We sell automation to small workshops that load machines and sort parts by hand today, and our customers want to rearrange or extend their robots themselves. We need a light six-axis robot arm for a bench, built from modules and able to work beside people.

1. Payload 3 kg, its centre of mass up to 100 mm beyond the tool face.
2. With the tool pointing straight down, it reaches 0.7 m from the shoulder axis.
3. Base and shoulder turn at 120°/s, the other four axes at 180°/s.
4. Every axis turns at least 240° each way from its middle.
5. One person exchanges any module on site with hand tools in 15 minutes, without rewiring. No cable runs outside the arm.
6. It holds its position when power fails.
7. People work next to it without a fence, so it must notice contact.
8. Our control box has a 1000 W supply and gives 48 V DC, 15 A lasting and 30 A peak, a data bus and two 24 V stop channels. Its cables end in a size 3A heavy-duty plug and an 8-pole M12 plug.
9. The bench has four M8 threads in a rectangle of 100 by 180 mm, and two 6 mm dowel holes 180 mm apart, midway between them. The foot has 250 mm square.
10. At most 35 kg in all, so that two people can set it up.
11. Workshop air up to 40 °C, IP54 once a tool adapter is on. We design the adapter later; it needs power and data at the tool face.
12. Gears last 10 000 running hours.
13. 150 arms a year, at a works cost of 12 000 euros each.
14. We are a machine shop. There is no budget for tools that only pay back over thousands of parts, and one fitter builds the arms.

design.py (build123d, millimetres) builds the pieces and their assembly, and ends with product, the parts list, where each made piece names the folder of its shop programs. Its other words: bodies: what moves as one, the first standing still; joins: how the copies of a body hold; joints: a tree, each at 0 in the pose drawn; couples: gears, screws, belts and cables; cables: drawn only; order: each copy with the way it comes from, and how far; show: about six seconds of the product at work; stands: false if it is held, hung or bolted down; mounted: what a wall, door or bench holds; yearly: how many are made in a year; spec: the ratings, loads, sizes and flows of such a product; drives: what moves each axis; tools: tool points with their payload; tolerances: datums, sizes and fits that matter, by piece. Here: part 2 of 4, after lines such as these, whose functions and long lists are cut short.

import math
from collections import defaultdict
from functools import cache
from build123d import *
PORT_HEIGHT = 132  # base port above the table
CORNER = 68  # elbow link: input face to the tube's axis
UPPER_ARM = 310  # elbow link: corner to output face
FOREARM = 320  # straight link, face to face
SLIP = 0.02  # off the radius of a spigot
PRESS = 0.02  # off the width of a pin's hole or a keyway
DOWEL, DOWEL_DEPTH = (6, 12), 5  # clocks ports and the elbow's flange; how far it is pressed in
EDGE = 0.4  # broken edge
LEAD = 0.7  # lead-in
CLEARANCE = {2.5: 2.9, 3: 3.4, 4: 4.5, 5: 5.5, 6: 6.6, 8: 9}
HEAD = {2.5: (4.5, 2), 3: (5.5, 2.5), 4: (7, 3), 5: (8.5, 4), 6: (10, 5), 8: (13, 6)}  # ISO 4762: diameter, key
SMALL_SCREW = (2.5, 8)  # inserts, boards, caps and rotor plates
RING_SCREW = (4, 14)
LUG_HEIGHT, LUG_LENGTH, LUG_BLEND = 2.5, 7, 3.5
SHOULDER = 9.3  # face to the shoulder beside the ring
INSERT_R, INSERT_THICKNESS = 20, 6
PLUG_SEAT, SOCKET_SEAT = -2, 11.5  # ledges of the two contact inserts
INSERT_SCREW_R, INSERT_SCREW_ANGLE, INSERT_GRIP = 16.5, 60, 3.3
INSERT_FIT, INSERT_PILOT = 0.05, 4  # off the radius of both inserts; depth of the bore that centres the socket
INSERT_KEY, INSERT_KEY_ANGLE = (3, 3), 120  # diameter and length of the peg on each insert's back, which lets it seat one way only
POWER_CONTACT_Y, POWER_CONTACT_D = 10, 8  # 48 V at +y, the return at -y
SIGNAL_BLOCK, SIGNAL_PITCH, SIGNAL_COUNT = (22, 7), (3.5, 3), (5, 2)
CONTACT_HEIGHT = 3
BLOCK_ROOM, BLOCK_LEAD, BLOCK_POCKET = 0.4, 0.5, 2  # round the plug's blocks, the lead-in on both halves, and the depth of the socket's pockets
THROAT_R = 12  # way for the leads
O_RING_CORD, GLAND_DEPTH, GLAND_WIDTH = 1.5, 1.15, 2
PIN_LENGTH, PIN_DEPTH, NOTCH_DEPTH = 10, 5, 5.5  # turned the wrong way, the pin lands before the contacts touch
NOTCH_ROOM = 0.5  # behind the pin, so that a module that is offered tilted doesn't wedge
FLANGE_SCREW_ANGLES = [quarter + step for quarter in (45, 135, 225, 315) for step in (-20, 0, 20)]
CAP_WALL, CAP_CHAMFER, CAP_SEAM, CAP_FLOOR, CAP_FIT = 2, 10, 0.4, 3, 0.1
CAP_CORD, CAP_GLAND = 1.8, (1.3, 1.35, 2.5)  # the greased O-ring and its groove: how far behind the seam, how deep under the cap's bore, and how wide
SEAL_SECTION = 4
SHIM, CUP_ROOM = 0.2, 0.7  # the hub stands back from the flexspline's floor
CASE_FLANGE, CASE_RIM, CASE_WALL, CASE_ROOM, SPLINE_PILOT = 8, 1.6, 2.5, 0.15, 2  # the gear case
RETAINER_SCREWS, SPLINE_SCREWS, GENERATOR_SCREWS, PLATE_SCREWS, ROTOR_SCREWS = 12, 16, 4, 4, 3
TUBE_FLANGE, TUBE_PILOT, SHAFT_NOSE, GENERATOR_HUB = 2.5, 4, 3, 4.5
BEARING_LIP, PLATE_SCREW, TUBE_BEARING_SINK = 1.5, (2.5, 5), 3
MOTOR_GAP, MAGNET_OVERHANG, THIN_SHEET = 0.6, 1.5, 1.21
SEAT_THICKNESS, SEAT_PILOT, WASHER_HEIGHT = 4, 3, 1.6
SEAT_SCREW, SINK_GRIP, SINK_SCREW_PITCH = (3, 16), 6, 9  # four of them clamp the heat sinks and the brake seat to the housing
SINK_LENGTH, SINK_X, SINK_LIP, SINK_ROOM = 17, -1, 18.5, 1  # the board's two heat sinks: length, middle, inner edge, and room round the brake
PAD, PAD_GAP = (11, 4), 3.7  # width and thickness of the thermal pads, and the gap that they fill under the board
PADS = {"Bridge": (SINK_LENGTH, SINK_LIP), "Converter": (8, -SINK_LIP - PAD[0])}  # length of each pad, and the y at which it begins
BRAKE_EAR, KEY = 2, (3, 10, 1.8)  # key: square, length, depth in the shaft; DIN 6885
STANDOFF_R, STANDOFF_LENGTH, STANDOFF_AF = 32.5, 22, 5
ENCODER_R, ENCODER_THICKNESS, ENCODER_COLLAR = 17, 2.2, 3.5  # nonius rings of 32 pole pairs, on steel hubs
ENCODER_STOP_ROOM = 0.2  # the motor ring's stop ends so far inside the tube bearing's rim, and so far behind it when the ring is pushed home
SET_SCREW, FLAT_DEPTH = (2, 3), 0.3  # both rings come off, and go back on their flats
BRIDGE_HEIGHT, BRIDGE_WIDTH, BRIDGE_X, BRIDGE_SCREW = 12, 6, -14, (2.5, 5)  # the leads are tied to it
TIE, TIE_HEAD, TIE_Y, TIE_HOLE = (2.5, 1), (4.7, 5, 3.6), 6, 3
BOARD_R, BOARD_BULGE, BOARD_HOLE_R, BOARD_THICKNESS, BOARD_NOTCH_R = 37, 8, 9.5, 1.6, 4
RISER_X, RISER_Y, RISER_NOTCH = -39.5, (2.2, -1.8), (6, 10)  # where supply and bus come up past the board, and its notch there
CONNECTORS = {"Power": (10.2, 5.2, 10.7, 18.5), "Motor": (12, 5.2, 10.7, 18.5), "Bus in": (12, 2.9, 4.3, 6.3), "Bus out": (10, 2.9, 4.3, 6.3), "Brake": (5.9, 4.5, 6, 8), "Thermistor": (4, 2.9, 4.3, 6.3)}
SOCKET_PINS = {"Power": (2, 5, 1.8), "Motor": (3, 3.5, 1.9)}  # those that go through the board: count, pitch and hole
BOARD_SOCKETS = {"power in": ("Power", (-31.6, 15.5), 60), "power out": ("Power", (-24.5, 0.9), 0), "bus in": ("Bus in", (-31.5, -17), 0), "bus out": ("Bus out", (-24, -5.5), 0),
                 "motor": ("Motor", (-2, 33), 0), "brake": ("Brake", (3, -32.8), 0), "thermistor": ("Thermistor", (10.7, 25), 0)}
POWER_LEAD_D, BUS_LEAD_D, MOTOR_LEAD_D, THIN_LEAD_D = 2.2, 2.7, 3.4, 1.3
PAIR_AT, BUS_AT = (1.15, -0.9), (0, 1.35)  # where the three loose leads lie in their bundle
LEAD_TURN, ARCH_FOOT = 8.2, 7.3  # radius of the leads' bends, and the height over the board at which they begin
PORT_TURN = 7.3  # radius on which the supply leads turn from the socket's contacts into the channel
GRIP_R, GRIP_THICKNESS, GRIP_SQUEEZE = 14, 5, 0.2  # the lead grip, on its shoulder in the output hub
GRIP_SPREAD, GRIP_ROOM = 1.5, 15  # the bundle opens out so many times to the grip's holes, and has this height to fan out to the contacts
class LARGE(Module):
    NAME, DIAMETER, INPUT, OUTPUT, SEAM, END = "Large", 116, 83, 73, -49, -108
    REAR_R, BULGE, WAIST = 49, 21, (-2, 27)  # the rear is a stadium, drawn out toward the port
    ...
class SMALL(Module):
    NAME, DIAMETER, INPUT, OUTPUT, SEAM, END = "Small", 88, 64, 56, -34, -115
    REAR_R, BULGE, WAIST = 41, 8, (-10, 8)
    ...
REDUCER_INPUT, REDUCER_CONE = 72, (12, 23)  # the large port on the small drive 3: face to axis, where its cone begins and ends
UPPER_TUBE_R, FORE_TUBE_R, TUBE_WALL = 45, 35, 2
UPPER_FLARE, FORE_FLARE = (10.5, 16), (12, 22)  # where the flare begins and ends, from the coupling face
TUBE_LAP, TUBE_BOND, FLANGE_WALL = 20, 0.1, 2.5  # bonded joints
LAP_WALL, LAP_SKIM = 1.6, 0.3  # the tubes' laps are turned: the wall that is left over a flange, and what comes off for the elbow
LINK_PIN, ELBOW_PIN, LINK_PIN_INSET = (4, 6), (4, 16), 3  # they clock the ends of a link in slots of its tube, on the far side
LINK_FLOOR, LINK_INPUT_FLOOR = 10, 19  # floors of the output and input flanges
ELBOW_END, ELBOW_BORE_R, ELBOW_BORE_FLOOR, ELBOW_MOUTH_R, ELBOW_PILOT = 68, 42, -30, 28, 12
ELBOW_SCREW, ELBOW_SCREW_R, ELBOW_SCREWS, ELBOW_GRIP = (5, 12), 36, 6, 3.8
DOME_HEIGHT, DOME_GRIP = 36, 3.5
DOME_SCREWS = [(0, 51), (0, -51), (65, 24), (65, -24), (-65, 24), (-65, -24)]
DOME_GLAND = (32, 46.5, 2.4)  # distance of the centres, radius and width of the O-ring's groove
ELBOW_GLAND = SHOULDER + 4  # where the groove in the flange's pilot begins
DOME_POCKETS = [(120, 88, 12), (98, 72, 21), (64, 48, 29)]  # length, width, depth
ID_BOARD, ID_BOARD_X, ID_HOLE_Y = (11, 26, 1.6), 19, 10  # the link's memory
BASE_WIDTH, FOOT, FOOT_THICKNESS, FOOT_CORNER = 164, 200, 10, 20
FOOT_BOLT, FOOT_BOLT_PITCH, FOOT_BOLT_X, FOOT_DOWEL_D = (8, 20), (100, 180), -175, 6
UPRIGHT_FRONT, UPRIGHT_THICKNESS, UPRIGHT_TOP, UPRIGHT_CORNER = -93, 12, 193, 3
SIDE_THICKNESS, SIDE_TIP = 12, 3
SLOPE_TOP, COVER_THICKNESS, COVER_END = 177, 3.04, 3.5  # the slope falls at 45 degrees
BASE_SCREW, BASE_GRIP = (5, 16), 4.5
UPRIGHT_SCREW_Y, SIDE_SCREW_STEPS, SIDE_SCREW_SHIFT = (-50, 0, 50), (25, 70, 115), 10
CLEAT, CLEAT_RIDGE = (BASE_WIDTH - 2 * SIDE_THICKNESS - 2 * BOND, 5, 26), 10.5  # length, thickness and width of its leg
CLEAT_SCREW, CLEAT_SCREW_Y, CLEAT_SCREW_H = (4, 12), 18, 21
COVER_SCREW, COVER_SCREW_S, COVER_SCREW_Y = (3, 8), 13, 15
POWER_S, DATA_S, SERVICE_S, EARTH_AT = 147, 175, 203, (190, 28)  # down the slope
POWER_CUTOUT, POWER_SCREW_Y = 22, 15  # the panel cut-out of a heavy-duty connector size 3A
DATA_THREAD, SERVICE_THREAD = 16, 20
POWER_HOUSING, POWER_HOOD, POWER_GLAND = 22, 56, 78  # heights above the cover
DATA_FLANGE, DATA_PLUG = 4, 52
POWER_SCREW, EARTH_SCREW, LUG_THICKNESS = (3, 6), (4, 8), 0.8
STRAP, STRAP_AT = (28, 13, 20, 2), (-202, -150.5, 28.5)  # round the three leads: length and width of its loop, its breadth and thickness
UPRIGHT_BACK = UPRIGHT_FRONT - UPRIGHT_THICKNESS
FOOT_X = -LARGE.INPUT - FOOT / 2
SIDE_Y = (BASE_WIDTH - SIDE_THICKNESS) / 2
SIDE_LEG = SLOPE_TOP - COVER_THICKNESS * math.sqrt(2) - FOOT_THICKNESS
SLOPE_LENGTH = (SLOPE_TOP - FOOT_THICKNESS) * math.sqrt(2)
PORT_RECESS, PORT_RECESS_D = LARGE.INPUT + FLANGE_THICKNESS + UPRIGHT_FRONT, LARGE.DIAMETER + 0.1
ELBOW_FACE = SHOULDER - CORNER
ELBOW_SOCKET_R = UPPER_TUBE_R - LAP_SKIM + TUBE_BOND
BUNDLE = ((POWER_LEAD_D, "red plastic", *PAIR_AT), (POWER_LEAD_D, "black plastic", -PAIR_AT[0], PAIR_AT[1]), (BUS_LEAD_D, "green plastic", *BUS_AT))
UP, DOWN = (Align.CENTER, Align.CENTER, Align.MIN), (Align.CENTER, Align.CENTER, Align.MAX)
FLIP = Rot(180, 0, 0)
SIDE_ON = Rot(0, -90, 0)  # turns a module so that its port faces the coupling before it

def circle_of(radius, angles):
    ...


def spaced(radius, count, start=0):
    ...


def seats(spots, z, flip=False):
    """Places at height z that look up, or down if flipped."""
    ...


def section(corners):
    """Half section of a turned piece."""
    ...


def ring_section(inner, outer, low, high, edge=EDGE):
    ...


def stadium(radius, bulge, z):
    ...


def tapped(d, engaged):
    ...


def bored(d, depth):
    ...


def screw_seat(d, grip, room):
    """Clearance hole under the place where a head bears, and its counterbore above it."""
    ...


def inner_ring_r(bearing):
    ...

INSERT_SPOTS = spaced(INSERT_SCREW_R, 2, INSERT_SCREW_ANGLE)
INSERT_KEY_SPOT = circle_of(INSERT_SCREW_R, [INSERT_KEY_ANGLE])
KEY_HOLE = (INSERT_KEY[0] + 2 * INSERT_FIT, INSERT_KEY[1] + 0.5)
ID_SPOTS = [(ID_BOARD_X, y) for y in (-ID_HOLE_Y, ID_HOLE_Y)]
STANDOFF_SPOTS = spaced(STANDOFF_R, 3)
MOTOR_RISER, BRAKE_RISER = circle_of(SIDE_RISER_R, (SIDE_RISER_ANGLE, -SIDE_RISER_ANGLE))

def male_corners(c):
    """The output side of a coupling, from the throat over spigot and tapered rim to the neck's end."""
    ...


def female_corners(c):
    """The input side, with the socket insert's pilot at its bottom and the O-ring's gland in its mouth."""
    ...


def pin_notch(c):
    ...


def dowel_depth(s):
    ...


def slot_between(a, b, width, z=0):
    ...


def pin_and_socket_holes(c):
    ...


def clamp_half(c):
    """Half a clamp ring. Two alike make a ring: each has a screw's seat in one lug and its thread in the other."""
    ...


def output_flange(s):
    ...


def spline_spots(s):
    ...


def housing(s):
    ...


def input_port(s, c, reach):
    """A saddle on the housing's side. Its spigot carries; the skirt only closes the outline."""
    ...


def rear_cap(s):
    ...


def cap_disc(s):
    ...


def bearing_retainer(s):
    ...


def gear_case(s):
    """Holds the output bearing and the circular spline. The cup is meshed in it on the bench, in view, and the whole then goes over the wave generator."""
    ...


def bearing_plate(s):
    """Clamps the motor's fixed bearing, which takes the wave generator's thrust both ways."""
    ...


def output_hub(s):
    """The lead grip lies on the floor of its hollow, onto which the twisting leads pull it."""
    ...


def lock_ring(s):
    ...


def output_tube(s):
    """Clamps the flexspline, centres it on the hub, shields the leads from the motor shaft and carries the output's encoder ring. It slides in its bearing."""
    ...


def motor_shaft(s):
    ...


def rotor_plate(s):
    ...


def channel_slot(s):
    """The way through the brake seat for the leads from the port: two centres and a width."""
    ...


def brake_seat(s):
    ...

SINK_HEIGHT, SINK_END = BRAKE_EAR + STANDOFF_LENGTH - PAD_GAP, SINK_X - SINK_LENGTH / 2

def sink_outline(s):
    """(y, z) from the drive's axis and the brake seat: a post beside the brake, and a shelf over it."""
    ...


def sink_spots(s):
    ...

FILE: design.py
def heat_sink(s):
    """Leads the board's heat from a pad into brake seat and housing. One stands under the bridge, the other under the 12 V converter."""
    with BuildPart() as sink:
        with BuildSketch(Plane.YZ):
            Polygon(*sink_outline(s), align=None)
        extrude(amount=SINK_LENGTH / 2, both=True)
        with Locations(*seats(sink_spots(s), SINK_GRIP)):
            screw_seat(SEAT_SCREW[0], SINK_GRIP, SINK_HEIGHT)
    return sink.part


@cache
def make_lead_bridge():
    """Stands over the board. The leads are tied to it, so that their twisting doesn't reach the board's plugs."""
    x, y = STANDOFF_SPOTS[1]
    with BuildPart() as bridge:
        with BuildSketch():
            with Locations((BRIDGE_X, 0)):
                SlotCenterToCenter(2 * y, BRIDGE_WIDTH, rotation=90)
            with Locations(*[((x + BRIDGE_X) / 2, side * y) for side in (1, -1)]):
                SlotCenterToCenter(BRIDGE_X - x, BRIDGE_WIDTH)
            with Locations(*STANDOFF_SPOTS[1:]):
                Circle(CLEARANCE[BRIDGE_SCREW[0]] / 2, mode=Mode.SUBTRACT)
            with Locations((BRIDGE_X, TIE_Y), (BRIDGE_X, -TIE_Y)):
                Circle(TIE_HOLE / 2, mode=Mode.SUBTRACT)
        extrude(amount=THIN_SHEET)
    return bridge.part


BOARD_SCREW_HOLE = 2.7


@cache
def make_drive_board():
    """One board for both sizes of drive; the notches clear the small cap's pillars and let the leads come up."""
    with BuildPart() as board:
        with BuildSketch():
            add(stadium(BOARD_R, BOARD_BULGE, 0))
            with Locations((RISER_X - RISER_NOTCH[0] / 2, 0)):
                RectangleRounded(2 * RISER_NOTCH[0], RISER_NOTCH[1], 2, mode=Mode.SUBTRACT)
            for pillar, riser in zip(SMALL.PILLAR_SPOTS, (MOTOR_RISER, BRAKE_RISER)):
                add(slot_between(pillar, riser, 2 * BOARD_NOTCH_R), mode=Mode.SUBTRACT)
        extrude(amount=BOARD_THICKNESS)
        Hole(BOARD_HOLE_R)
        with Locations(*SMALL.PILLAR_SPOTS[2:]):
            Hole(BOARD_NOTCH_R)
        with Locations(*STANDOFF_SPOTS):
            Hole(BOARD_SCREW_HOLE / 2)
        for kind, spot, turn in BOARD_SOCKETS.values():
            if kind in SOCKET_PINS:
                count, pitch, d = SOCKET_PINS[kind]
                with Locations(Pos(*spot) * Rot(0, 0, turn)), GridLocations(pitch, 0, count, 1):
                    Hole(d / 2)
    return board.part


@cache
def make_identity_board():
    with BuildPart() as board:
        Box(*ID_BOARD, align=UP)
        with Locations((0, -ID_HOLE_Y), (0, ID_HOLE_Y)):
            Hole(BOARD_SCREW_HOLE / 2)
    return board.part


# ---- Links ----
def tube_spigot_r(tube_r):
    return tube_r - LAP_WALL - TUBE_BOND


def link_pin_seat(r, z):
    """A place on the -y side of a barrel, looking outward."""
    return Pos(0, -r, z) * Rot(90, 0, 0)


def link_output_flange(c, tube_r, flare):
    spigot, end = tube_spigot_r(tube_r), -flare[1] - TUBE_LAP
    with BuildPart() as flange:
        revolve(section([*male_corners(c), (c.R - 1, -SHOULDER, EDGE), (c.R - 1, -flare[0]), (tube_r, -flare[1]), (spigot, -flare[1]), (spigot, end, LEAD),
                         (spigot - FLANGE_WALL, end, EDGE), (spigot - FLANGE_WALL, -LINK_FLOOR), (THROAT_R, -LINK_FLOOR, EDGE)]), Axis.Z)
        extrude(pin_notch(c), -NOTCH_DEPTH, mode=Mode.SUBTRACT)
        with Locations(*seats(INSERT_SPOTS, PLUG_SEAT)):
            bored(SMALL_SCREW[0], LINK_FLOOR + PLUG_SEAT)
        with Locations(*seats(INSERT_KEY_SPOT, PLUG_SEAT)):
            bored(*KEY_HOLE)
        with Locations(*seats(ID_SPOTS, -LINK_FLOOR, flip=True)):
            tapped(ID_SCREW[0], ID_SCREW[1] - ID_BOARD[2])
        with Locations(link_pin_seat(tube_r, -flare[1] - LINK_PIN_INSET)):
            bored(LINK_PIN[0] - PRESS, LINK_PIN[1])
    return flange.part


ID_SCREW = (2.5, 5)


@cache
def make_forearm_input_flange():
    spigot, end = tube_spigot_r(FORE_TUBE_R), FORE_FLARE[1] + TUBE_LAP
    with BuildPart() as flange:
        revolve(section([*female_corners(SMALL), (SMALL.R - 1, SHOULDER, EDGE), (SMALL.R - 1, FORE_FLARE[0]), (FORE_TUBE_R, FORE_FLARE[1]), (spigot, FORE_FLARE[1]), (spigot, end, LEAD),
                         (spigot - FLANGE_WALL, end, EDGE), (spigot - FLANGE_WALL, LINK_INPUT_FLOOR + 2), (THROAT_R, LINK_INPUT_FLOOR + 2, EDGE)]), Axis.Z)
        pin_and_socket_holes(SMALL)
        with Locations(link_pin_seat(FORE_TUBE_R, FORE_FLARE[1] + LINK_PIN_INSET)):
            bored(LINK_PIN[0] - PRESS, LINK_PIN[1])
    return flange.part


ELBOW_SPOTS = spaced(ELBOW_SCREW_R, ELBOW_SCREWS, 180 / ELBOW_SCREWS)
ELBOW_SLOT_TRAVEL = 0.5  # each way; the slot is radial, so that the dowel clocks the flange and only the pilot centres it
ELBOW_DOWEL_SLOT = (-ELBOW_SCREW_R - ELBOW_SLOT_TRAVEL, 0), (ELBOW_SLOT_TRAVEL - ELBOW_SCREW_R, 0), DOWEL[0] + PRESS


@cache
def make_elbow_input_flange():
    pilot, end = ELBOW_MOUTH_R - SLIP, SHOULDER + ELBOW_PILOT
    with BuildPart() as flange:
        revolve(section([*female_corners(LARGE), (pilot, SHOULDER), (pilot, end, LEAD), (THROAT_R, end, EDGE)]), Axis.Z)
        revolve(ring_section(ELBOW_MOUTH_R - GLAND_DEPTH, ELBOW_MOUTH_R, ELBOW_GLAND, ELBOW_GLAND + GLAND_WIDTH, 0), Axis.Z, mode=Mode.SUBTRACT)
        pin_and_socket_holes(LARGE)
        extrude(slot_between(*ELBOW_DOWEL_SLOT), SHOULDER, mode=Mode.SUBTRACT)
        with Locations(*seats(ELBOW_SPOTS, SHOULDER - ELBOW_GRIP, flip=True)):
            screw_seat(ELBOW_SCREW[0], ELBOW_GRIP, SHOULDER)
    return flange.part


FACET = Rot(0, 135, 0)  # the flat that the dome closes; its x runs along the oval
ELBOW_INPUT = Pos(-CORNER, 0, 0) * SIDE_ON.inverse()
ELBOW_EDGE = 2
ELBOW_PIN_Z = ELBOW_END - TUBE_LAP + LINK_PIN_INSET


@cache
def make_elbow_body():
    """Two mitred barrels, the outer corner cut off. The tube leaves along z, the input faces -x."""
    mitre, facet = Plane((0, 0, 0), z_dir=(1, 0, 1)), Plane(FACET)
    with BuildPart() as input_barrel:
        with Locations(Pos(ELBOW_FACE, 0, 0) * Rot(0, 90, 0)):
            Cylinder(LARGE.R, 2 * CORNER, align=UP)
        split(bisect_by=mitre, keep=Keep.BOTTOM)
        split(bisect_by=facet, keep=Keep.BOTTOM)
    with BuildPart() as elbow:
        revolve(section([(0, -ELBOW_END), (LARGE.R, -ELBOW_END), (LARGE.R, ELBOW_END, ELBOW_EDGE), (0, ELBOW_END)]), Axis.Z)
        split(bisect_by=mitre, keep=Keep.TOP)
        split(bisect_by=facet, keep=Keep.BOTTOM)
        add(input_barrel.part)
        socket, floor = ELBOW_SOCKET_R, ELBOW_END - TUBE_LAP
        revolve(section([(0, ELBOW_BORE_FLOOR), (ELBOW_BORE_R, ELBOW_BORE_FLOOR), (ELBOW_BORE_R, floor), (socket, floor), (socket, ELBOW_END - LEAD), (socket + LEAD, ELBOW_END), (0, ELBOW_END)]), Axis.Z, mode=Mode.SUBTRACT)
        with Locations(ELBOW_INPUT * Pos(0, 0, SHOULDER) * FLIP):
            bored(2 * ELBOW_MOUTH_R, -ELBOW_FACE)
            Cone(ELBOW_MOUTH_R, ELBOW_MOUTH_R + LEAD, LEAD, align=DOWN, mode=Mode.SUBTRACT)  # leads the flange's O-ring in
        with Locations(*[ELBOW_INPUT * at for at in seats(ELBOW_SPOTS, SHOULDER, flip=True)]):
            tapped(ELBOW_SCREW[0], ELBOW_SCREW[1] - ELBOW_GRIP)
        with Locations(ELBOW_INPUT * Pos(-ELBOW_SCREW_R, 0, SHOULDER) * FLIP):
            bored(DOWEL[0] - PRESS, DOWEL_DEPTH + 1)
        with Locations(*[FACET * at for at in seats(DOME_SCREWS, 0)]):
            tapped(SMALL_SCREW[0], SMALL_SCREW[1] - DOME_GRIP)
        with Locations(link_pin_seat(LARGE.R, ELBOW_PIN_Z)):
            bored(ELBOW_PIN[0] - PRESS, ELBOW_PIN[1])
    return elbow.part


DOME_R = (LARGE.R ** 2 + DOME_HEIGHT ** 2) / (2 * DOME_HEIGHT)


@cache
def make_elbow_dome():
    """The top of a spheroid, whose rim is the oval of the elbow's flat."""
    with BuildPart() as dome:
        with BuildSketch(Plane.XZ.shift_origin((0, 0, DOME_HEIGHT - DOME_R))):
            Ellipse(DOME_R * math.sqrt(2), DOME_R)
            split(bisect_by=Plane.XZ, keep=Keep.TOP)
        revolve(axis=Axis((0, 0, DOME_HEIGHT - DOME_R), (1, 0, 0)))
        split(bisect_by=Plane.XY)
        for length, width, depth in DOME_POCKETS:
            with BuildSketch():
                SlotOverall(length, width)
            extrude(amount=depth, mode=Mode.SUBTRACT)
        centres, radius, groove = DOME_GLAND
        with BuildSketch():
            SlotCenterToCenter(centres, 2 * radius + groove)
            SlotCenterToCenter(centres, 2 * radius - groove, mode=Mode.SUBTRACT)
        extrude(amount=GLAND_DEPTH, mode=Mode.SUBTRACT)
        with Locations(*seats(DOME_SCREWS, DOME_GRIP)):
            screw_seat(SMALL_SCREW[0], DOME_GRIP, DOME_HEIGHT)
    return dome.part


UPPER_TUBE_LENGTH = UPPER_ARM - UPPER_FLARE[1] - ELBOW_END + TUBE_LAP
FORE_TUBE_LENGTH = FOREARM - 2 * FORE_FLARE[1]


def link_tube_corners(radius, length, in_elbow):
    """Each end is bored for a flange's spigot, or the first is turned for the elbow's socket."""
    bore, lap, skim, reach = radius - TUBE_WALL, radius - LAP_WALL, radius - LAP_SKIM, TUBE_LAP + 1
    start = [(bore, 0), (skim, 0, 0.3), (skim, reach), (radius, reach)] if in_elbow else [(bore, reach), (lap, reach), (lap, 0, 0.3), (radius, 0)]
    return [*start, (radius, length), (lap, length, 0.3), (lap, length - reach), (bore, length - reach)]


def tube_slots(length):
    """Two centres along the tube and a width each."""
    return [((0, end), (0, end + way * (LINK_PIN_INSET + NOTCH_ROOM)), LINK_PIN[0] + 2 * SLIP) for end, way in ((0, 1), (length, -1))]


def link_tube(radius, length, in_elbow):
    with BuildPart() as tube:
        revolve(section(link_tube_corners(radius, length, in_elbow)), Axis.Z)
        with BuildSketch(Plane.XZ):
            for slot in tube_slots(length):
                add(slot_between(*slot))
        extrude(amount=radius, mode=Mode.SUBTRACT)
    return tube.part


# ---- Base ----
FOOT_BOLTS = [(FOOT_BOLT_X + i * FOOT_BOLT_PITCH[0] / 2, j * FOOT_BOLT_PITCH[1] / 2) for i in (-1, 1) for j in (-1, 1)]
FOOT_DOWELS = [(FOOT_BOLT_X, j * FOOT_BOLT_PITCH[1] / 2) for j in (-1, 1)]
FOOT_SCREWS = [(UPRIGHT_FRONT - UPRIGHT_THICKNESS / 2, y) for y in UPRIGHT_SCREW_Y] + [(UPRIGHT_BACK - step - SIDE_SCREW_SHIFT, j * SIDE_Y) for step in SIDE_SCREW_STEPS for j in (-1, 1)]
FOOT_CLEAT_SPOTS = [(UPRIGHT_BACK - SIDE_LEG + CLEAT_SCREW_H, j * CLEAT_SCREW_Y) for j in (-1, 1)]
UPRIGHT_SCREWS = [(FOOT_THICKNESS + step - PORT_HEIGHT, j * SIDE_Y) for step in SIDE_SCREW_STEPS for j in (-1, 1)]
UPRIGHT_CLEAT_SPOTS = [(FOOT_THICKNESS + SIDE_LEG - CLEAT_SCREW_H - PORT_HEIGHT, j * CLEAT_SCREW_Y) for j in (-1, 1)]
UPRIGHT_ID_SPOTS = [(-2 * ID_BOARD_X - 10, y) for _, y in ID_SPOTS]
COVER_SCREWS = [(s, j * COVER_SCREW_Y) for s in (COVER_SCREW_S, SLOPE_LENGTH - COVER_SCREW_S) for j in (-1, 1)]
UPRIGHT_EDGE_HOLES = [Pos(FOOT_THICKNESS - PORT_HEIGHT, y, UPRIGHT_THICKNESS / 2) * Rot(0, -90, 0) for y in UPRIGHT_SCREW_Y]
SIDE_EDGE_HOLES = [at for step in SIDE_SCREW_STEPS for at in (Pos(step + SIDE_SCREW_SHIFT, 0, 0) * Rot(90, 0, 0), Pos(0, step, 0) * Rot(0, -90, 0))]
POWER_SCREWS = [(POWER_S, j * POWER_SCREW_Y) for j in (-1, 1)]


@cache
def make_base_foot():
    with BuildPart() as foot:
        with BuildSketch() as plan:
            with Locations((FOOT_X, 0)):
                Rectangle(FOOT, FOOT)
            chamfer(plan.vertices().group_by(Axis.X)[-1], FOOT_CORNER - 2)
        extrude(amount=FOOT_THICKNESS)
        for spots, d in ((FOOT_BOLTS, CLEARANCE[FOOT_BOLT[0]]), (FOOT_DOWELS, FOOT_DOWEL_D), (FOOT_CLEAT_SPOTS, CLEAT_SCREW[0])):
            with Locations(*seats(spots, FOOT_THICKNESS)):
                bored(d, FOOT_THICKNESS)
        with Locations(*seats(FOOT_SCREWS, FOOT_THICKNESS - BASE_GRIP, flip=True)):
            screw_seat(BASE_SCREW[0], BASE_GRIP, FOOT_THICKNESS)
    return foot.part


@cache
def make_base_upright():
    """Lies on its back, the port at the origin and its top at +x."""
    top, bottom, floor = UPRIGHT_TOP - PORT_HEIGHT, FOOT_THICKNESS - PORT_HEIGHT, UPRIGHT_THICKNESS - PORT_RECESS
    with BuildPart() as upright:
        with BuildSketch() as plan:
            with Locations(((top + bottom) / 2, 0)):
                Rectangle(top - bottom, BASE_WIDTH)
            chamfer(plan.vertices().group_by(Axis.X)[-1], UPRIGHT_CORNER)
        extrude(amount=UPRIGHT_THICKNESS)
        with Locations((0, 0, UPRIGHT_THICKNESS)):
            bored(PORT_RECESS_D, PORT_RECESS)
            bored(2 * THROAT_R, UPRIGHT_THICKNESS)
        for spots, d in ((circle_of(LARGE.FLANGE_SCREW_R, FLANGE_SCREW_ANGLES), LARGE.FLANGE_SCREW[0]), (UPRIGHT_CLEAT_SPOTS, CLEAT_SCREW[0]), (UPRIGHT_ID_SPOTS, ID_SCREW[0])):
            with Locations(*seats(spots, floor)):
                bored(d, floor)
        with Locations((LARGE.FLANGE_SCREW_R, 0, floor)):
            bored(LARGE.HUB_DOWEL[0] - PRESS, dowel_depth(LARGE))
        with Locations(*seats(UPRIGHT_SCREWS, BASE_GRIP)):
            screw_seat(BASE_SCREW[0], BASE_GRIP, UPRIGHT_THICKNESS)
        with Locations(*UPRIGHT_EDGE_HOLES):
            tapped(BASE_SCREW[0], BASE_SCREW[1] - BASE_GRIP)
    return upright.part


SIDE_OUTLINE = [(0, 0), (SIDE_LEG - SIDE_TIP, 0), (SIDE_LEG - SIDE_TIP, SIDE_TIP), (SIDE_TIP, SIDE_LEG - SIDE_TIP), (0, SIDE_LEG - SIDE_TIP)]


@cache
def make_base_side():
    """Stands on its edge along x, and leans on the upright with its edge along y."""
    with BuildPart() as side:
        with BuildSketch():
            Polygon(*SIDE_OUTLINE, align=None)
        extrude(amount=SIDE_THICKNESS / 2, both=True)
        with Locations(*SIDE_EDGE_HOLES):
            tapped(BASE_SCREW[0], BASE_SCREW[1] - BASE_GRIP)
    return side.part


CLEAT_OUTLINE = [(SIDE_TIP, 0), (CLEAT[2], 0), (CLEAT[2], CLEAT[1]), (2 * CLEAT_RIDGE - CLEAT[1], CLEAT[1]), (CLEAT_RIDGE, CLEAT_RIDGE), (SIDE_TIP, SIDE_TIP)]
CLEAT_SPOTS = [(CLEAT_SCREW_H, j * CLEAT_SCREW_Y) for j in (-1, 1)]
CLEAT_TAPPED = [Rot(0, -45, 0) * Pos(COVER_SCREW_S - COVER_THICKNESS, j * COVER_SCREW_Y, 0) for j in (-1, 1)]
COVER_ENGAGED = COVER_SCREW[1] - COVER_THICKNESS


@cache
def make_cover_cleat():
    """Closes the sharp corner under each end of the cover, whose screws it takes."""
    with BuildPart() as cleat:
        with BuildSketch(Plane.XZ):
            Polygon(*CLEAT_OUTLINE, align=None)
        extrude(amount=CLEAT[0] / 2, both=True)
        with Locations(*seats(CLEAT_SPOTS, CLEAT[1])):
            bored(CLEARANCE[CLEAT_SCREW[0]], CLEAT[1])
        with Locations(*CLEAT_TAPPED):
            tapped(COVER_SCREW[0], COVER_ENGAGED)
    return cleat.part


@cache
def make_base_cover():
    """x runs down the slope; the outer face lies on z = 0."""
    with BuildPart() as cover:
        with BuildSketch():
            with Locations((SLOPE_LENGTH / 2, 0)):
                Rectangle(SLOPE_LENGTH - 2 * COVER_END, BASE_WIDTH)
            with Locations((POWER_S, 0)):
                RectangleRounded(POWER_CUTOUT, POWER_CUTOUT, 2, mode=Mode.SUBTRACT)
            for spots, d in ((COVER_SCREWS, CLEARANCE[COVER_SCREW[0]]), (POWER_SCREWS, POWER_SCREW[0]), ([EARTH_AT], CLEARANCE[EARTH_SCREW[0]]), ([(DATA_S, 0)], DATA_THREAD + 0.2), ([(SERVICE_S, 0)], SERVICE_THREAD + 0.2)):
                with Locations(*spots):
                    Circle(d / 2, mode=Mode.SUBTRACT)
        extrude(amount=-COVER_THICKNESS)
    return cover.part


# ---- The made pieces that come in sizes ----
def make_large_housing(): return housing(LARGE)
def make_small_housing(): return housing(SMALL)
def make_large_input_port(): return input_port(LARGE, LARGE, LARGE.INPUT)
def make_small_input_port(): return input_port(SMALL, SMALL, SMALL.INPUT)
def make_reducing_input_port(): return input_port(SMALL, LARGE, REDUCER_INPUT)
def make_large_rear_cap(): return rear_cap(LARGE)
def make_small_rear_cap(): return rear_cap(SMALL)
def make_large_cap_disc(): return cap_disc(LARGE)
def make_small_cap_disc(): return cap_disc(SMALL)
def make_large_output_flange(): return output_flange(LARGE)
def make_small_output_flange(): return output_flange(SMALL)
def make_large_output_hub(): return output_hub(LARGE)
def make_small_output_hub(): return output_hub(SMALL)
def make_large_lock_ring(): return lock_ring(LARGE)
def make_small_lock_ring(): return lock_ring(SMALL)
def make_large_bearing_retainer(): return bearing_retainer(LARGE)
def make_small_bearing_retainer(): return bearing_retainer(SMALL)
def make_large_gear_case(): return gear_case(LARGE)
def make_small_gear_case(): return gear_case(SMALL)
def make_large_bearing_plate(): return bearing_plate(LARGE)
def make_small_bearing_plate(): return bearing_plate(SMALL)
def make_large_output_tube(): return output_tube(LARGE)
def make_small_output_tube(): return output_tube(SMALL)
def make_large_motor_shaft(): return motor_shaft(LARGE)
def make_small_motor_shaft(): return motor_shaft(SMALL)
def make_large_rotor_plate(): return rotor_plate(LARGE)
def make_small_rotor_plate(): return rotor_plate(SMALL)
def make_large_brake_seat(): return brake_seat(LARGE)
def make_small_brake_seat(): return brake_seat(SMALL)
def make_large_heat_sink(): return heat_sink(LARGE)
def make_small_heat_sink(): return heat_sink(SMALL)
def make_large_clamp_half(): return clamp_half(LARGE)
def make_small_clamp_half(): return clamp_half(SMALL)
def make_upper_arm_output_flange(): return link_output_flange(LARGE, UPPER_TUBE_R, UPPER_FLARE)
def make_forearm_output_flange(): return link_output_flange(SMALL, FORE_TUBE_R, FORE_FLARE)
def make_upper_arm_tube(): return link_tube(UPPER_TUBE_R, UPPER_TUBE_LENGTH, in_elbow=True)
def make_forearm_tube(): return link_tube(FORE_TUBE_R, FORE_TUBE_LENGTH, in_elbow=False)


# ---- Bought parts ----
def make_screw(d, length):
    """ISO 4762."""
    head, key = HEAD[d]
    with BuildPart() as screw:
        revolve(section([(0, -length), (d / 2, -length, 0.12 * d), (d / 2, 0), (head / 2, 0), (head / 2, d, 0.1 * d), (0, d)]), Axis.Z)
        with BuildSketch(Plane.XY.offset(d)):
            RegularPolygon(key / 2, 6, major_radius=False)
        extrude(amount=-0.55 * d, mode=Mode.SUBTRACT)
    return screw.part


def make_ring(inner, outer, height, edge=0):
    with BuildPart() as ring:
        revolve(ring_section(inner, outer, 0, height, edge), Axis.Z)
    return ring.part

def ball_row(bearing, play):
    """The balls, drawn as one ridge round the inner ring."""
    r, middle, ball = inner_ring_r(bearing), bearing[2] / 2, 0.12 * (bearing[1] - bearing[0])
    return [(r + 5 * play, middle - ball / 2 - play), (r + ball + play, middle - ball / 2 - play, ball / 3), (r + ball + play, middle + ball / 2 + play, ball / 3), (r + 5 * play, middle + ball / 2 + play)]


def make_bearing_inner(bearing):
    bore, r, width = bearing[0] / 2, inner_ring_r(bearing), bearing[2]
    with BuildPart() as ring:
        revolve(section([(bore, 0, 0.3), (r, 0), *ball_row(bearing, 0), (r, width), (bore, width, 0.3)]), Axis.Z)
    return ring.part


def make_bearing_outer(bearing):
    """With its seals."""
    row, outside, width = ball_row(bearing, 0.03), bearing[1] / 2, bearing[2]
    with BuildPart() as ring:
        revolve(section([(outside, 0, 0.3), (row[0][0], 0), *row, (row[0][0], width), (outside, width, 0.3)]), Axis.Z)
    return ring.part


def make_roller_outer(s):
    track, vee, (_, outside, width) = s.ROLLER_PITCH / 2 + 0.25, s.ROLLER_D * 0.707, s.ROLLER
    with BuildPart() as ring:
        revolve(section([(track, 0), (outside / 2, 0, 0.6), (outside / 2, width, 0.6), (track, width), (track, width / 2 + vee), (track + vee, width / 2), (track, width / 2 - vee)]), Axis.Z)
    return ring.part


def make_roller_inner(s):
    """The row of crossed rollers is one ridge on this ring."""
    track, vee, (bore, _, width) = s.ROLLER_PITCH / 2, s.ROLLER_D * 0.707, s.ROLLER
    with BuildPart() as ring:
        revolve(section([(bore / 2, 0, 0.6), (track - 0.25, 0), (track - 0.25, width / 2 - vee), (track, width / 2 - vee), (track + vee, width / 2), (track, width / 2 + vee),
                         (track - 0.25, width / 2 + vee), (track - 0.25, width), (bore / 2, width, 0.6)]), Axis.Z)
    return ring.part


def make_circular_spline(s):
    with BuildPart() as ring:
        teeth, top = 0.501 * s.GEAR_PITCH, s.SPLINE_WIDTH + SPLINE_PILOT
        revolve(section([(teeth, 0, EDGE), (s.SPLINE_R, 0, 0.6), (s.SPLINE_R, s.SPLINE_WIDTH, EDGE), (s.SPLINE_PILOT_R, s.SPLINE_WIDTH), (s.SPLINE_PILOT_R, top, EDGE), (teeth, top, EDGE)]), Axis.Z)
        with Locations(*spline_spots(s)):
            Hole(CLEARANCE[s.SPLINE_SCREW[0]] / 2)
    return ring.part


def make_flexspline(s):
    """Its output face lies on z = 0; the fine teeth are drawn as a smooth band."""
    r, wall, mouth = 0.4965 * s.GEAR_PITCH, 0.012 * s.GEAR_PITCH, -s.CUP_DEPTH - s.SPLINE_WIDTH
    with BuildPart() as cup:
        revolve(section([(s.CUP_BORE_R, 0, EDGE), (s.CUP_BOSS_R, 0), (s.CUP_BOSS_R, -wall / 2), (r - wall / 2, -wall / 2, 3 * wall), (r - wall / 2, wall - s.CUP_DEPTH), (r, -s.CUP_DEPTH), (r, mouth),
                         (r - 1.5 * wall, mouth), (r - 1.5 * wall, -1.5 * wall, 2.4 * wall), (s.CUP_BOSS_R, -1.5 * wall), (s.CUP_BOSS_R, -s.CUP_BOSS_THICKNESS), (s.CUP_BORE_R, -s.CUP_BOSS_THICKNESS, EDGE)]), Axis.Z)
        with Locations(*spaced(s.CUP_SCREW_R, s.CUP_SCREWS)):
            Hole(CLEARANCE[s.CUP_SCREW[0]] / 2)
    return cup.part


def make_wave_generator(s):
    """The hollow, bolted kind; its hub lies on z = 0. The ellipse of a few tenths isn't drawn."""
    low, high, hub, dish = GENERATOR_HUB, GENERATOR_HUB + s.SPLINE_WIDTH - 0.3, inner_ring_r(s.NOSE_BEARING) - 0.3, s.GENERATOR_SCREW_R + 3.5
    balls, race = 0.41 * s.GEAR_PITCH, 0.03 * s.GEAR_PITCH
    with BuildPart() as plug:
        revolve(section([(s.NOSE_R, 0, EDGE), (hub, 0), (hub, low), (0.475 * s.GEAR_PITCH, low), (0.475 * s.GEAR_PITCH, high, EDGE), (balls + race, high), (balls + race, high - race),
                         (balls - race, high - race), (balls - race, high), (dish, high), (dish, s.GENERATOR_GRIP), (s.NOSE_R, s.GENERATOR_GRIP)]), Axis.Z)
        with Locations(*spaced(s.GENERATOR_SCREW_R, GENERATOR_SCREWS)):
            Hole(CLEARANCE[s.GENERATOR_SCREW[0]] / 2)
    return plug.part


def make_friction_shim(s):
    with BuildPart() as shim:
        revolve(ring_section(s.CUP_BORE_R + 0.05, s.CUP_BOSS_R, 0, SHIM, 0), Axis.Z)
        with Locations(*spaced(s.CUP_SCREW_R, s.CUP_SCREWS)):
            Hole(CLEARANCE[s.CUP_SCREW[0]] / 2)
    return shim.part


STATOR_SLOTS, ROTOR_POLES = 18, 20


def make_stator_stack(s):
    with BuildPart() as stack:
        revolve(section([(s.STATOR_GAP_R, 0), (s.STATOR_R, 0, 0.3), (s.STATOR_R, s.STACK, 0.3), (s.STATOR_GAP_R, s.STACK)]), Axis.Z)
        with PolarLocations(s.STATOR_GAP_R, STATOR_SLOTS):
            Box(2.4, 1.2, s.STACK, align=UP, mode=Mode.SUBTRACT)
    return stack.part


def make_stator_windings(s):
    inner, outer = s.STATOR_GAP_R + 1.3, s.STATOR_R - 2
    with BuildPart() as windings:
        for foot, tip in ((0, -s.WINDING), (s.STACK, s.STACK + s.WINDING)):
            revolve(section([(inner, foot), (outer, foot), (outer, tip, 1.4), (inner, tip, 1.4)]), Axis.Z)
    return windings.part


def make_rotor(s):
    outer, length = s.STATOR_GAP_R - MOTOR_GAP, s.STACK + 2 * MAGNET_OVERHANG
    with BuildPart() as rotor:
        revolve(section([(s.ROTOR_BORE_R, 0, EDGE), (outer, 0), (outer, length), (s.ROTOR_BORE_R, length, EDGE)]), Axis.Z)
        with PolarLocations(outer, ROTOR_POLES):
            Box(4, 0.5, length, align=UP, mode=Mode.SUBTRACT)
    return rotor.part


def make_brake_body(s):
    """Counter plate on z = 0, then the room of the disc, armature and coil."""
    bore, room = s.BRAKE_SEAT_R + 3.5, s.BRAKE_R - 3
    with BuildPart() as body:
        with BuildSketch():
            with PolarLocations((s.BRAKE_R - 2 + STANDOFF_R) / 2, 3):
                SlotCenterToCenter(STANDOFF_R - s.BRAKE_R + 2, 7)
        extrude(amount=BRAKE_EAR)
        Cylinder(s.BRAKE_R, s.BRAKE_LENGTH, align=UP)
        revolve(section([(0, 0), (bore, 0), (bore, 2.4), (room, 2.4), (room, 5.6), (bore, 5.6), (bore, s.BRAKE_LENGTH), (0, s.BRAKE_LENGTH)]), Axis.Z, mode=Mode.SUBTRACT)
        with Locations(*seats(STANDOFF_SPOTS, BRAKE_EAR)):
            bored(CLEARANCE[SMALL_SCREW[0]], BRAKE_EAR)
            Cylinder(5, s.BRAKE_LENGTH, align=UP, mode=Mode.SUBTRACT)
    return body.part


def make_brake_disc(s):
    bore, hub, rim = s.BRAKE_SEAT_R, s.BRAKE_SEAT_R + 3, s.BRAKE_R - 4
    with BuildPart() as disc:
        revolve(section([(bore, 2.5, EDGE), (rim, 2.5), (rim, 5.5), (hub, 5.5), (hub, 13.5), (bore, 13.5)]), Axis.Z)
        with Locations((bore, 0)):
            Box(2.8, KEY[0], s.BRAKE_LENGTH, align=UP, mode=Mode.SUBTRACT)
    return disc.part


def make_key():
    with BuildPart() as key:
        with BuildSketch():
            SlotOverall(KEY[1], KEY[0])
        extrude(amount=KEY[0])
        chamfer(key.edges().group_by(Axis.Z)[0], 0.2)
    return key.part


def make_wave_washer(s):
    outer, sheet = s.TAIL_BEARING[1] / 2 - 0.2, 0.4
    wave = (WASHER_HEIGHT - sheet) / 2
    rims = [Edge.make_spline([(x, y, wave + wave * math.cos(math.radians(30 * k))) for k, (x, y) in enumerate(spaced(r, 36))], periodic=True) for r in (outer - 2.6, outer)]
    with BuildPart() as washer:
        extrude(Face.make_surface_from_curves(*rims), amount=sheet, dir=(0, 0, 1))
    return washer.part


def set_screw_place(bore):
    """Radius and height of its head, on an encoder ring of this bore."""
    return bore - FLAT_DEPTH + SET_SCREW[1], ENCODER_THICKNESS + ENCODER_COLLAR / 2


def make_encoder_ring(bore, eye, bearing=None):
    """The magnetic tracks face down on z = 0, their steel back and collar lie above. The motor's ring caps its shaft; a stop round its smaller eye keeps the tube's bearing in its seat."""
    collar, top, height = bore + SET_SCREW[1], ENCODER_THICKNESS + ENCODER_COLLAR, set_screw_place(bore)[1]
    with BuildPart() as ring:
        revolve(section([(0, 0), (ENCODER_R, 0), (ENCODER_R, ENCODER_THICKNESS), (collar, ENCODER_THICKNESS), (collar, top, 0.2), (0, top)]), Axis.Z)
        with Locations((0, 0, top)):
            bored(2 * bore, ENCODER_COLLAR)
            bored(2 * eye, top)
        with Locations(Pos(collar, 0, height) * Rot(0, 90, 0)):
            bored(SET_SCREW[0], collar)
        if bearing:
            revolve(ring_section(eye, bearing[1] / 2 - ENCODER_STOP_ROOM, ENCODER_THICKNESS, ENCODER_THICKNESS + TUBE_BEARING_SINK - ENCODER_STOP_ROOM, 0), Axis.Z)
    return ring.part


def make_set_screw():
    """ISO 4026."""
    d, length = SET_SCREW
    with BuildPart() as screw:
        revolve(section([(0, -length), (d / 2, -length, 0.25 * d), (d / 2, 0, 0.1 * d), (0, 0)]), Axis.Z)
        with BuildSketch():
            RegularPolygon(0.45, 6, major_radius=False)
        extrude(amount=-0.4 * length, mode=Mode.SUBTRACT)
    return screw.part


def make_lead_tie():
    """Closed round the bridge, which lies on z = 0, and the three leads."""
    width, thickness = TIE
    height = ARCH_FOOT + LEAD_TURN + PAIR_AT[0] + POWER_LEAD_D / 2 - BRIDGE_HEIGHT
    with BuildPart() as tie:
        with BuildSketch(Plane.YZ):
            with Locations((0, height / 2)):
                RectangleRounded(2 * TIE_Y + thickness, height + 2 * thickness, 1.5 * thickness)
                RectangleRounded(2 * TIE_Y - thickness, height, thickness / 2, mode=Mode.SUBTRACT)
        extrude(amount=width / 2, both=True)
        Box(*TIE_HEAD, align=DOWN)
    return tie.part


LINER_WALL, LINER_PRESS, BUSH_WALL, BUSH_FLANGE = 0.35, 0.06, 0.7, 1


def liner_length(s):
    return round(s.GRIP_SEAT - s.TUBE_END, 1)


def make_cable_liner(s):
    """The leads twist in it. Its flared end lies on the tube's end, at z = 0, and the other meets the lead grip."""
    r, length = s.TUBE_BORE_R + LINER_PRESS, liner_length(s)
    with BuildPart() as liner:
        revolve(section([(r - LINER_WALL, -LINER_WALL, 0.2), (r + 0.8, -LINER_WALL), (r + 0.8, 0), (r, 0), (r, length), (r - LINER_WALL, length)]), Axis.Z)
    return liner.part


def make_cable_bush(s):
    (a, _), (b, _), width = channel_slot(s)
    with BuildPart() as bush:
        for grow, height in ((PRESS, SEAT_THICKNESS), (BUSH_FLANGE, -BUSH_FLANGE)):
            extrude(stadium(width / 2 + grow, b - a, 0), height)
        extrude(stadium(width / 2 - BUSH_WALL, b - a, 0), SEAT_THICKNESS, both=True, mode=Mode.SUBTRACT)
    return bush.part


GRIP_SPOTS = [(-GRIP_SPREAD * y, GRIP_SPREAD * x) for *_, x, y in BUNDLE]  # each supply lead on the side of its contact


def make_lead_grip():
    """Squeezed into the output hub, it closes on each lead, so that their twisting doesn't reach the insert's contacts."""
    with BuildPart() as grip:
        revolve(section([(0, 0), (GRIP_R + GRIP_SQUEEZE, 0, EDGE), (GRIP_R + GRIP_SQUEEZE, GRIP_THICKNESS, EDGE), (0, GRIP_THICKNESS)]), Axis.Z)
        for (d, *_), spot in zip(BUNDLE, GRIP_SPOTS):
            with Locations(spot):
                Hole(d / 2)
    return grip.part


def make_thermal_pad(kind):
    """Soft as putty: the board's low parts sink into it."""
    with BuildPart() as pad:
        Box(PADS[kind][0], *PAD, align=Align.MIN)
    return pad.part


SOCKET_WALL, SOCKET_FLOOR = 0.6, 1.5


def connector_outline(kind, inset, z):
    """Two cut corners key it."""
    length, width, *_ = CONNECTORS[kind]
    with BuildSketch(Plane.XY.offset(z)) as outline:
        Rectangle(length - 2 * inset, width - 2 * inset)
        chamfer(outline.vertices().group_by(Axis.X)[0], (width - 2 * inset) / 4)
    return outline.sketch


def make_board_socket(kind):
    height = CONNECTORS[kind][2]
    with BuildPart() as socket:
        extrude(connector_outline(kind, 0, 0), height)
        extrude(connector_outline(kind, SOCKET_WALL, SOCKET_FLOOR), height, mode=Mode.SUBTRACT)
    return socket.part


def make_board_plug(kind):
    """As it sits in its socket, whose foot lies on z = 0."""
    *_, height, mated = CONNECTORS[kind]
    with BuildPart() as plug:
        extrude(connector_outline(kind, 0, height), mated - height)
        extrude(connector_outline(kind, SOCKET_WALL - PRESS, height), SOCKET_FLOOR + 0.3 - height)
    return plug.part


def make_cable_strap():
    length, width, breadth, thickness = STRAP
    with BuildPart() as strap:
        with BuildSketch():
            SlotOverall(length + 2 * thickness, width + 2 * thickness)
            SlotOverall(length, width, mode=Mode.SUBTRACT)
        extrude(amount=breadth / 2, both=True)
    return strap.part


def make_lip_seal(s):
    r, out = s.HUB_R, s.HUB_R + SEAL_SECTION
    with BuildPart() as seal:
        revolve(section([(out, 0, EDGE), (out, SEAL_SECTION), (r + 0.8, SEAL_SECTION), (r, 1.6), (r, 1), (r + 0.8, 0.8), (r + 1.6, 3), (out - 1.2, 3), (out - 1.2, 0)]), Axis.Z)
    return seal.part


def cap_o_ring_path(s):
    return s.BULGE, s.REAR_R - CAP_WALL - CAP_GLAND[1] + CAP_CORD / 2, CAP_CORD


def make_oval_o_ring(centres, radius, cord=O_RING_CORD):
    """As it lies in its groove."""
    path = stadium(radius, centres, 0).wire()
    with BuildPart() as ring:
        with BuildSketch(Plane(path @ 0, z_dir=path % 0)):
            Circle(cord / 2)
        sweep(path=path)
    return ring.part


ELBOW_O_RING = math.floor(2 * (ELBOW_MOUTH_R - GLAND_DEPTH))


def make_o_ring(bore, cord):
    with BuildPart() as ring:
        Torus((bore + cord) / 2, cord / 2)
    return ring.part


STANDOFF_THREAD, STANDOFF_STUD = 7, 6


def make_standoff(length, stud):
    d = SMALL_SCREW[0]
    with BuildPart() as standoff:
        with BuildSketch():
            RegularPolygon(STANDOFF_AF / 2, 6, major_radius=False, rotation=30)
        extrude(amount=length)
        Cylinder(d / 2, stud, align=DOWN)
        with Locations((0, 0, length)):
            bored(d, STANDOFF_THREAD)
    return standoff.part


def make_pin(d, length):
    """ISO 2338; the coupling pins are ISO 8734, hardened."""
    with BuildPart() as pin:
        revolve(section([(0, 0), (d / 2, 0, 0.1 * d), (d / 2, length, 0.1 * d), (0, length)]), Axis.Z)
    return pin.part


def contact_blocks(grow):
    with BuildSketch(Plane.XY.offset(INSERT_THICKNESS)) as blocks:
        SlotOverall(SIGNAL_BLOCK[0] + grow, SIGNAL_BLOCK[1] + grow)
        with Locations((0, POWER_CONTACT_Y), (0, -POWER_CONTACT_Y)):
            Circle((POWER_CONTACT_D + grow) / 2)
    return blocks.sketch


def insert_body(hand):
    """Its back lies on z = 0. The socket's holes and peg mirror the plug's (hand -1), so neither fits the other's seat."""
    with BuildPart() as body:
        revolve(section([(0, 0), (INSERT_R - INSERT_FIT, 0, LEAD), (INSERT_R - INSERT_FIT, INSERT_THICKNESS), (0, INSERT_THICKNESS)]), Axis.Z)
        with Locations(*[(x, hand * y) for x, y in INSERT_KEY_SPOT]):
            Cylinder(INSERT_KEY[0] / 2, INSERT_KEY[1], align=DOWN)
        chamfer(body.edges().group_by(Axis.Z)[0], EDGE)
        with Locations(*seats([(x, hand * y) for x, y in INSERT_SPOTS], INSERT_GRIP)):
            screw_seat(SMALL_SCREW[0], INSERT_GRIP, INSERT_THICKNESS)
    return body.part


def make_plug_insert():
    with BuildPart() as insert:
        add(insert_body(1))
        extrude(contact_blocks(0), CONTACT_HEIGHT)
        chamfer(insert.edges().group_by(Axis.Z)[-1], BLOCK_LEAD)
        with Locations((0, 0, INSERT_THICKNESS + CONTACT_HEIGHT)):
            with Locations((0, POWER_CONTACT_Y), (0, -POWER_CONTACT_Y)):
                bored(3.5, CONTACT_HEIGHT)
            with GridLocations(*SIGNAL_PITCH, *SIGNAL_COUNT):
                Box(1.2, 1.2, CONTACT_HEIGHT, align=DOWN, mode=Mode.SUBTRACT)
    return insert.part


def make_socket_insert():
    with BuildPart() as insert:
        add(insert_body(-1))
        extrude(contact_blocks(2 * BLOCK_ROOM), -BLOCK_POCKET, mode=Mode.SUBTRACT)
        chamfer(insert.edges(Select.LAST).group_by(Axis.Z)[-1], BLOCK_LEAD)
    return insert.part


POWER_FLANGE = 3


def make_power_inlet():
    """Bulkhead housing of a heavy-duty connector size 3A, with its locking lever."""
    with BuildPart() as inlet:
        with BuildSketch():
            RectangleRounded(28, 40, 4)
        extrude(amount=POWER_FLANGE)
        with BuildSketch():
            RectangleRounded(24, 24, 3)
        extrude(amount=POWER_HOUSING)
        Box(POWER_CUTOUT - 2, POWER_CUTOUT - 2, 8, align=DOWN)
        with Locations((-15.5, 0, POWER_HOUSING - 4)):
            Box(8, 30, 8, align=UP)
        with Locations((0, 0, POWER_HOUSING)):
            Box(27, 27, 10, align=UP, mode=Mode.SUBTRACT)
            Box(20, 20, 10, align=DOWN, mode=Mode.SUBTRACT)
        with Locations(*seats([(0, y) for _, y in POWER_SCREWS], POWER_FLANGE)):
            bored(CLEARANCE[POWER_SCREW[0]], POWER_FLANGE)
    return inlet.part


def make_power_plug():
    """Hood with its contact insert and cable gland."""
    hood = POWER_HOOD - POWER_HOUSING
    with BuildPart() as plug:
        with BuildSketch():
            RectangleRounded(27, 27, 4)
        extrude(amount=hood)
        chamfer(plug.edges().group_by(Axis.Z)[-1], 2)
        Box(20, 20, 9, align=DOWN)
        with BuildSketch(Plane.XY.offset(hood)):
            RegularPolygon(11, 6, major_radius=False)
        extrude(amount=5)
        revolve(section([(0, hood), (10, hood), (10, POWER_GLAND - POWER_HOUSING, 3.5), (0, POWER_GLAND - POWER_HOUSING)]), Axis.Z)
    return plug.part


def make_data_socket():
    with BuildPart() as socket:
        revolve(section([(0, -15), (DATA_THREAD / 2, -15), (DATA_THREAD / 2, 0), (10, 0), (10, DATA_FLANGE, EDGE), (6, DATA_FLANGE), (6, -5), (0, -5)]), Axis.Z)
    return socket.part


def make_data_plug():
    with BuildPart() as plug:
        revolve(section([(0, -8.5), (6, -8.5, EDGE), (6, 0), (10, 0, EDGE), (10, 6, EDGE), (9.5, 6), (9.5, DATA_PLUG - 14), (8.5, DATA_PLUG - 14), (8.5, DATA_PLUG - DATA_FLANGE, 3), (0, DATA_PLUG - DATA_FLANGE)]), Axis.Z)
    return plug.part


def make_service_socket():
    with BuildPart() as socket:
        revolve(section([(0, -14), (SERVICE_THREAD / 2, -14), (SERVICE_THREAD / 2, 0), (14, 0), (14, 3), (13, 3), (13, 17, 2), (0, 17)]), Axis.Z)
    return socket.part


PANEL_NUT, EARTH_NUT = 3, 3.2  # heights; the earth's is ISO 4032


def make_nut(thread, height):
    with BuildPart() as nut:
        with BuildSketch():
            RegularPolygon(thread / 2 + 1.5, 6, major_radius=False)
            Circle(thread / 2, mode=Mode.SUBTRACT)
        extrude(amount=height)
    return nut.part


def make_earth_lug():
    with BuildPart() as lug:
        with BuildSketch():
            Circle(4.5)
            with Locations((0, 6)):
                Rectangle(5, 12)
            Circle(2.15, mode=Mode.SUBTRACT)
        extrude(amount=LUG_THICKNESS)
        with Locations(Pos(0, 13, 3) * Rot(90, 0, 0)):
            Cylinder(3, 10)
    return lug.part


# ---- Where every copy stands, on which body, how it is joined and when it goes in ----
PLACES, BODIES, JOINS, CABLES = defaultdict(list), {"base": []}, [], []
ORDER, JOINTS, COUPLES, DRIVES = [], [], [], []
PLUS_Z, MINUS_Z = (0, 0, 1), (0, 0, -1)


def point(frame, *xyz):
    return [round(v, 3) for v in (frame * Pos(*xyz)).position]


def way(frame, direction):
    return [round(v, 5) for v in ((frame * Pos(*direction)).position - frame.position).normalized()]


def put(piece, body, *places):
    first = len(PLACES[piece]) + 1
    PLACES[piece] += places
    names = [f"{piece}-{first + k}" for k in range(len(places))]
    BODIES.setdefault(body, []).extend(names)
    return names


def screw_name(size):
    return f"Screw M{size[0]}x{size[1]} with thread lock"


def screws(size, body, frame, spots, z, flip=False):
    """The step that drives a set of screws."""
    return step(put(screw_name(size), body, *[frame * at for at in seats(spots, z, flip)]), frame, MINUS_Z if flip else PLUS_Z, size[1] + 30)


def step(copies, frame, direction, travel):
    return {"put": copies, "from": way(frame, direction), "travel": travel}


def join(a, b, how):
    JOINS.extend([x, y, how] for x in a for y in b)


def cable(d, finish, *runs):
    """Each run: a body, a frame, and (point, direction) pairs in that frame."""
    CABLES.append({"d": d, "finish": finish, "through": [[body, point(frame, *p), way(frame, t)] for body, frame, *stations in runs for p, t in stations]})


def bend(start, heading, toward, radius, angle=90):
    """Stations along an arc that leaves start along heading and curves toward the other direction."""
    start, heading, toward = Vector(start), Vector(heading).normalized(), Vector(toward).normalized()
    turns = [math.radians(a) for a in range(0, angle + 1, 45)]
    return [(tuple(start + (heading * math.sin(a) + toward * (1 - math.cos(a))) * radius), tuple(heading * math.cos(a) + toward * math.sin(a))) for a in turns]


def arch(start, end, foot, radius):
    """Stations of a lead that rises from the board at start, turns over from the height foot on, and comes down at end."""
    across = (Vector(end) - Vector(start)).normalized()
    return [*bend((*start, foot), PLUS_Z, across, radius), *bend(Vector(*end, foot + radius) - across * radius, across, MINUS_Z, radius)]


def sidestep(start, end):
    """Stations of a lead that runs along z and steps across from start to end on two equal arcs."""
    start, end = Vector(start), Vector(end)
    chord, along = (end - start).normalized(), Vector(0, 0, math.copysign(1, end.Z - start.Z))
    return [(tuple(start), tuple(along)), (tuple((start + end) / 2), tuple(chord * 2 * chord.dot(along) - along)), (tuple(end), tuple(along))]


def into_channel(s, reach, contact, x, y):
    """Stations from a contact of the port's socket into the channel, down to the lead's place (x, y) in the bundle."""
    if contact:
        inward = Vector(0, -math.copysign(1, contact), -1)
        turn = bend((s.PORT_SEAT - POWER_LEAD_D / 2 - 0.2 - PORT_TURN, contact, 0), (1, 0, 0), inward, PORT_TURN)
        turn += bend(turn[-1][0], inward, (0, -inward.Y, -1), PORT_TURN, 45)[1:]
    else:
        turn = bend((s.CHANNEL_X + x - LEAD_TURN, 0, 0), (1, 0, 0), MINUS_Z, LEAD_TURN)
    _, aside, low = turn[-1][0]
    return [((SOCKET_SEAT - reach, contact, 0), (1, 0, 0)), *turn, ((s.CHANNEL_X + x, aside, low - 12), MINUS_Z), ((s.CHANNEL_X + x, y, low - 21), MINUS_Z)]


def fit_plug(body, face):
    return [step(put("Plug insert", body, face * Pos(0, 0, PLUG_SEAT)), face, PLUS_Z, 20), screws(SMALL_SCREW, body, face, INSERT_SPOTS, PLUG_SEAT + INSERT_GRIP)]


def fit_socket(body, face, c, carrier):
    pin = put(f"{c.NAME} coupling pin", body, face * Pos(c.PIN_R, 0, PIN_DEPTH - PIN_LENGTH))
    join(pin, carrier, "press")
    return [step(pin, face, MINUS_Z, 15), step(put("Socket insert", body, face * Pos(0, 0, SOCKET_SEAT) * FLIP), face, MINUS_Z, 20),
            screws(SMALL_SCREW, body, face, INSERT_SPOTS, SOCKET_SEAT - INSERT_GRIP, flip=True), step(put("Spigot O-ring", body, face * Pos(0, 0, GLAND_WIDTH / 2)), face, MINUS_Z, 10)]


def fit_identity_board(body, frame):
    """frame: on the floor that carries it, looking away from it."""
    return [step(put("Identity board", body, frame), frame, PLUS_Z, 50), screws(ID_SCREW, body, frame, [(0, -ID_HOLE_Y), (0, ID_HOLE_Y)], ID_BOARD[2])]


def mate(module, body, face, ring, c, male, female, swing):
    """The steps that plug a module onto the output before it, and close the clamp ring. swing: how far the first half is slid round to its place."""
    steps, halves = [step(["@" + module], face, PLUS_Z, 25)], [ring, ring * Rot(0, 0, 180)]
    for half in halves:
        copy = put(f"{c.NAME} clamp half", body, half)
        join(copy, male + female, "clamp")
        steps.append(step(copy, half * Rot(0, 0, -swing), (0, 1, 0), c.RING_R + 5))
        if swing:
            steps[-1]["turn"], swing = {"at": point(face, 0, 0, 0), "axis": way(face, PLUS_Z), "angle": -swing}, 0
    return steps + [screws(RING_SCREW, body, half * Rot(-90, 0, 0), [(c.RING_SCREW_R, 0)], LUG_LENGTH) for half in halves]


def bearing_name(size):
    return "Bearing " + {35: "6807", 25: "6805", 20: "6804", 15: "6702", 10: "6700"}[size[0]]


def connector_name(kind, half):
    return f"{kind} {half} of the board"


def fit_connectors(body, deck):
    """The steps that solder the sockets to the board's face deck, and that push their plugs in."""
    sockets, plugs = [], []
    for kind, spot, turn in BOARD_SOCKETS.values():
        for half, placed in (("socket", sockets), ("plug", plugs)):
            placed += put(connector_name(kind, half), body, deck * Pos(*spot) * Rot(0, 0, turn))
        join(plugs[-1:], sockets[-1:], "press")
    return step(sockets, deck, PLUS_Z, 15), step(plugs, deck, PLUS_Z, 50)
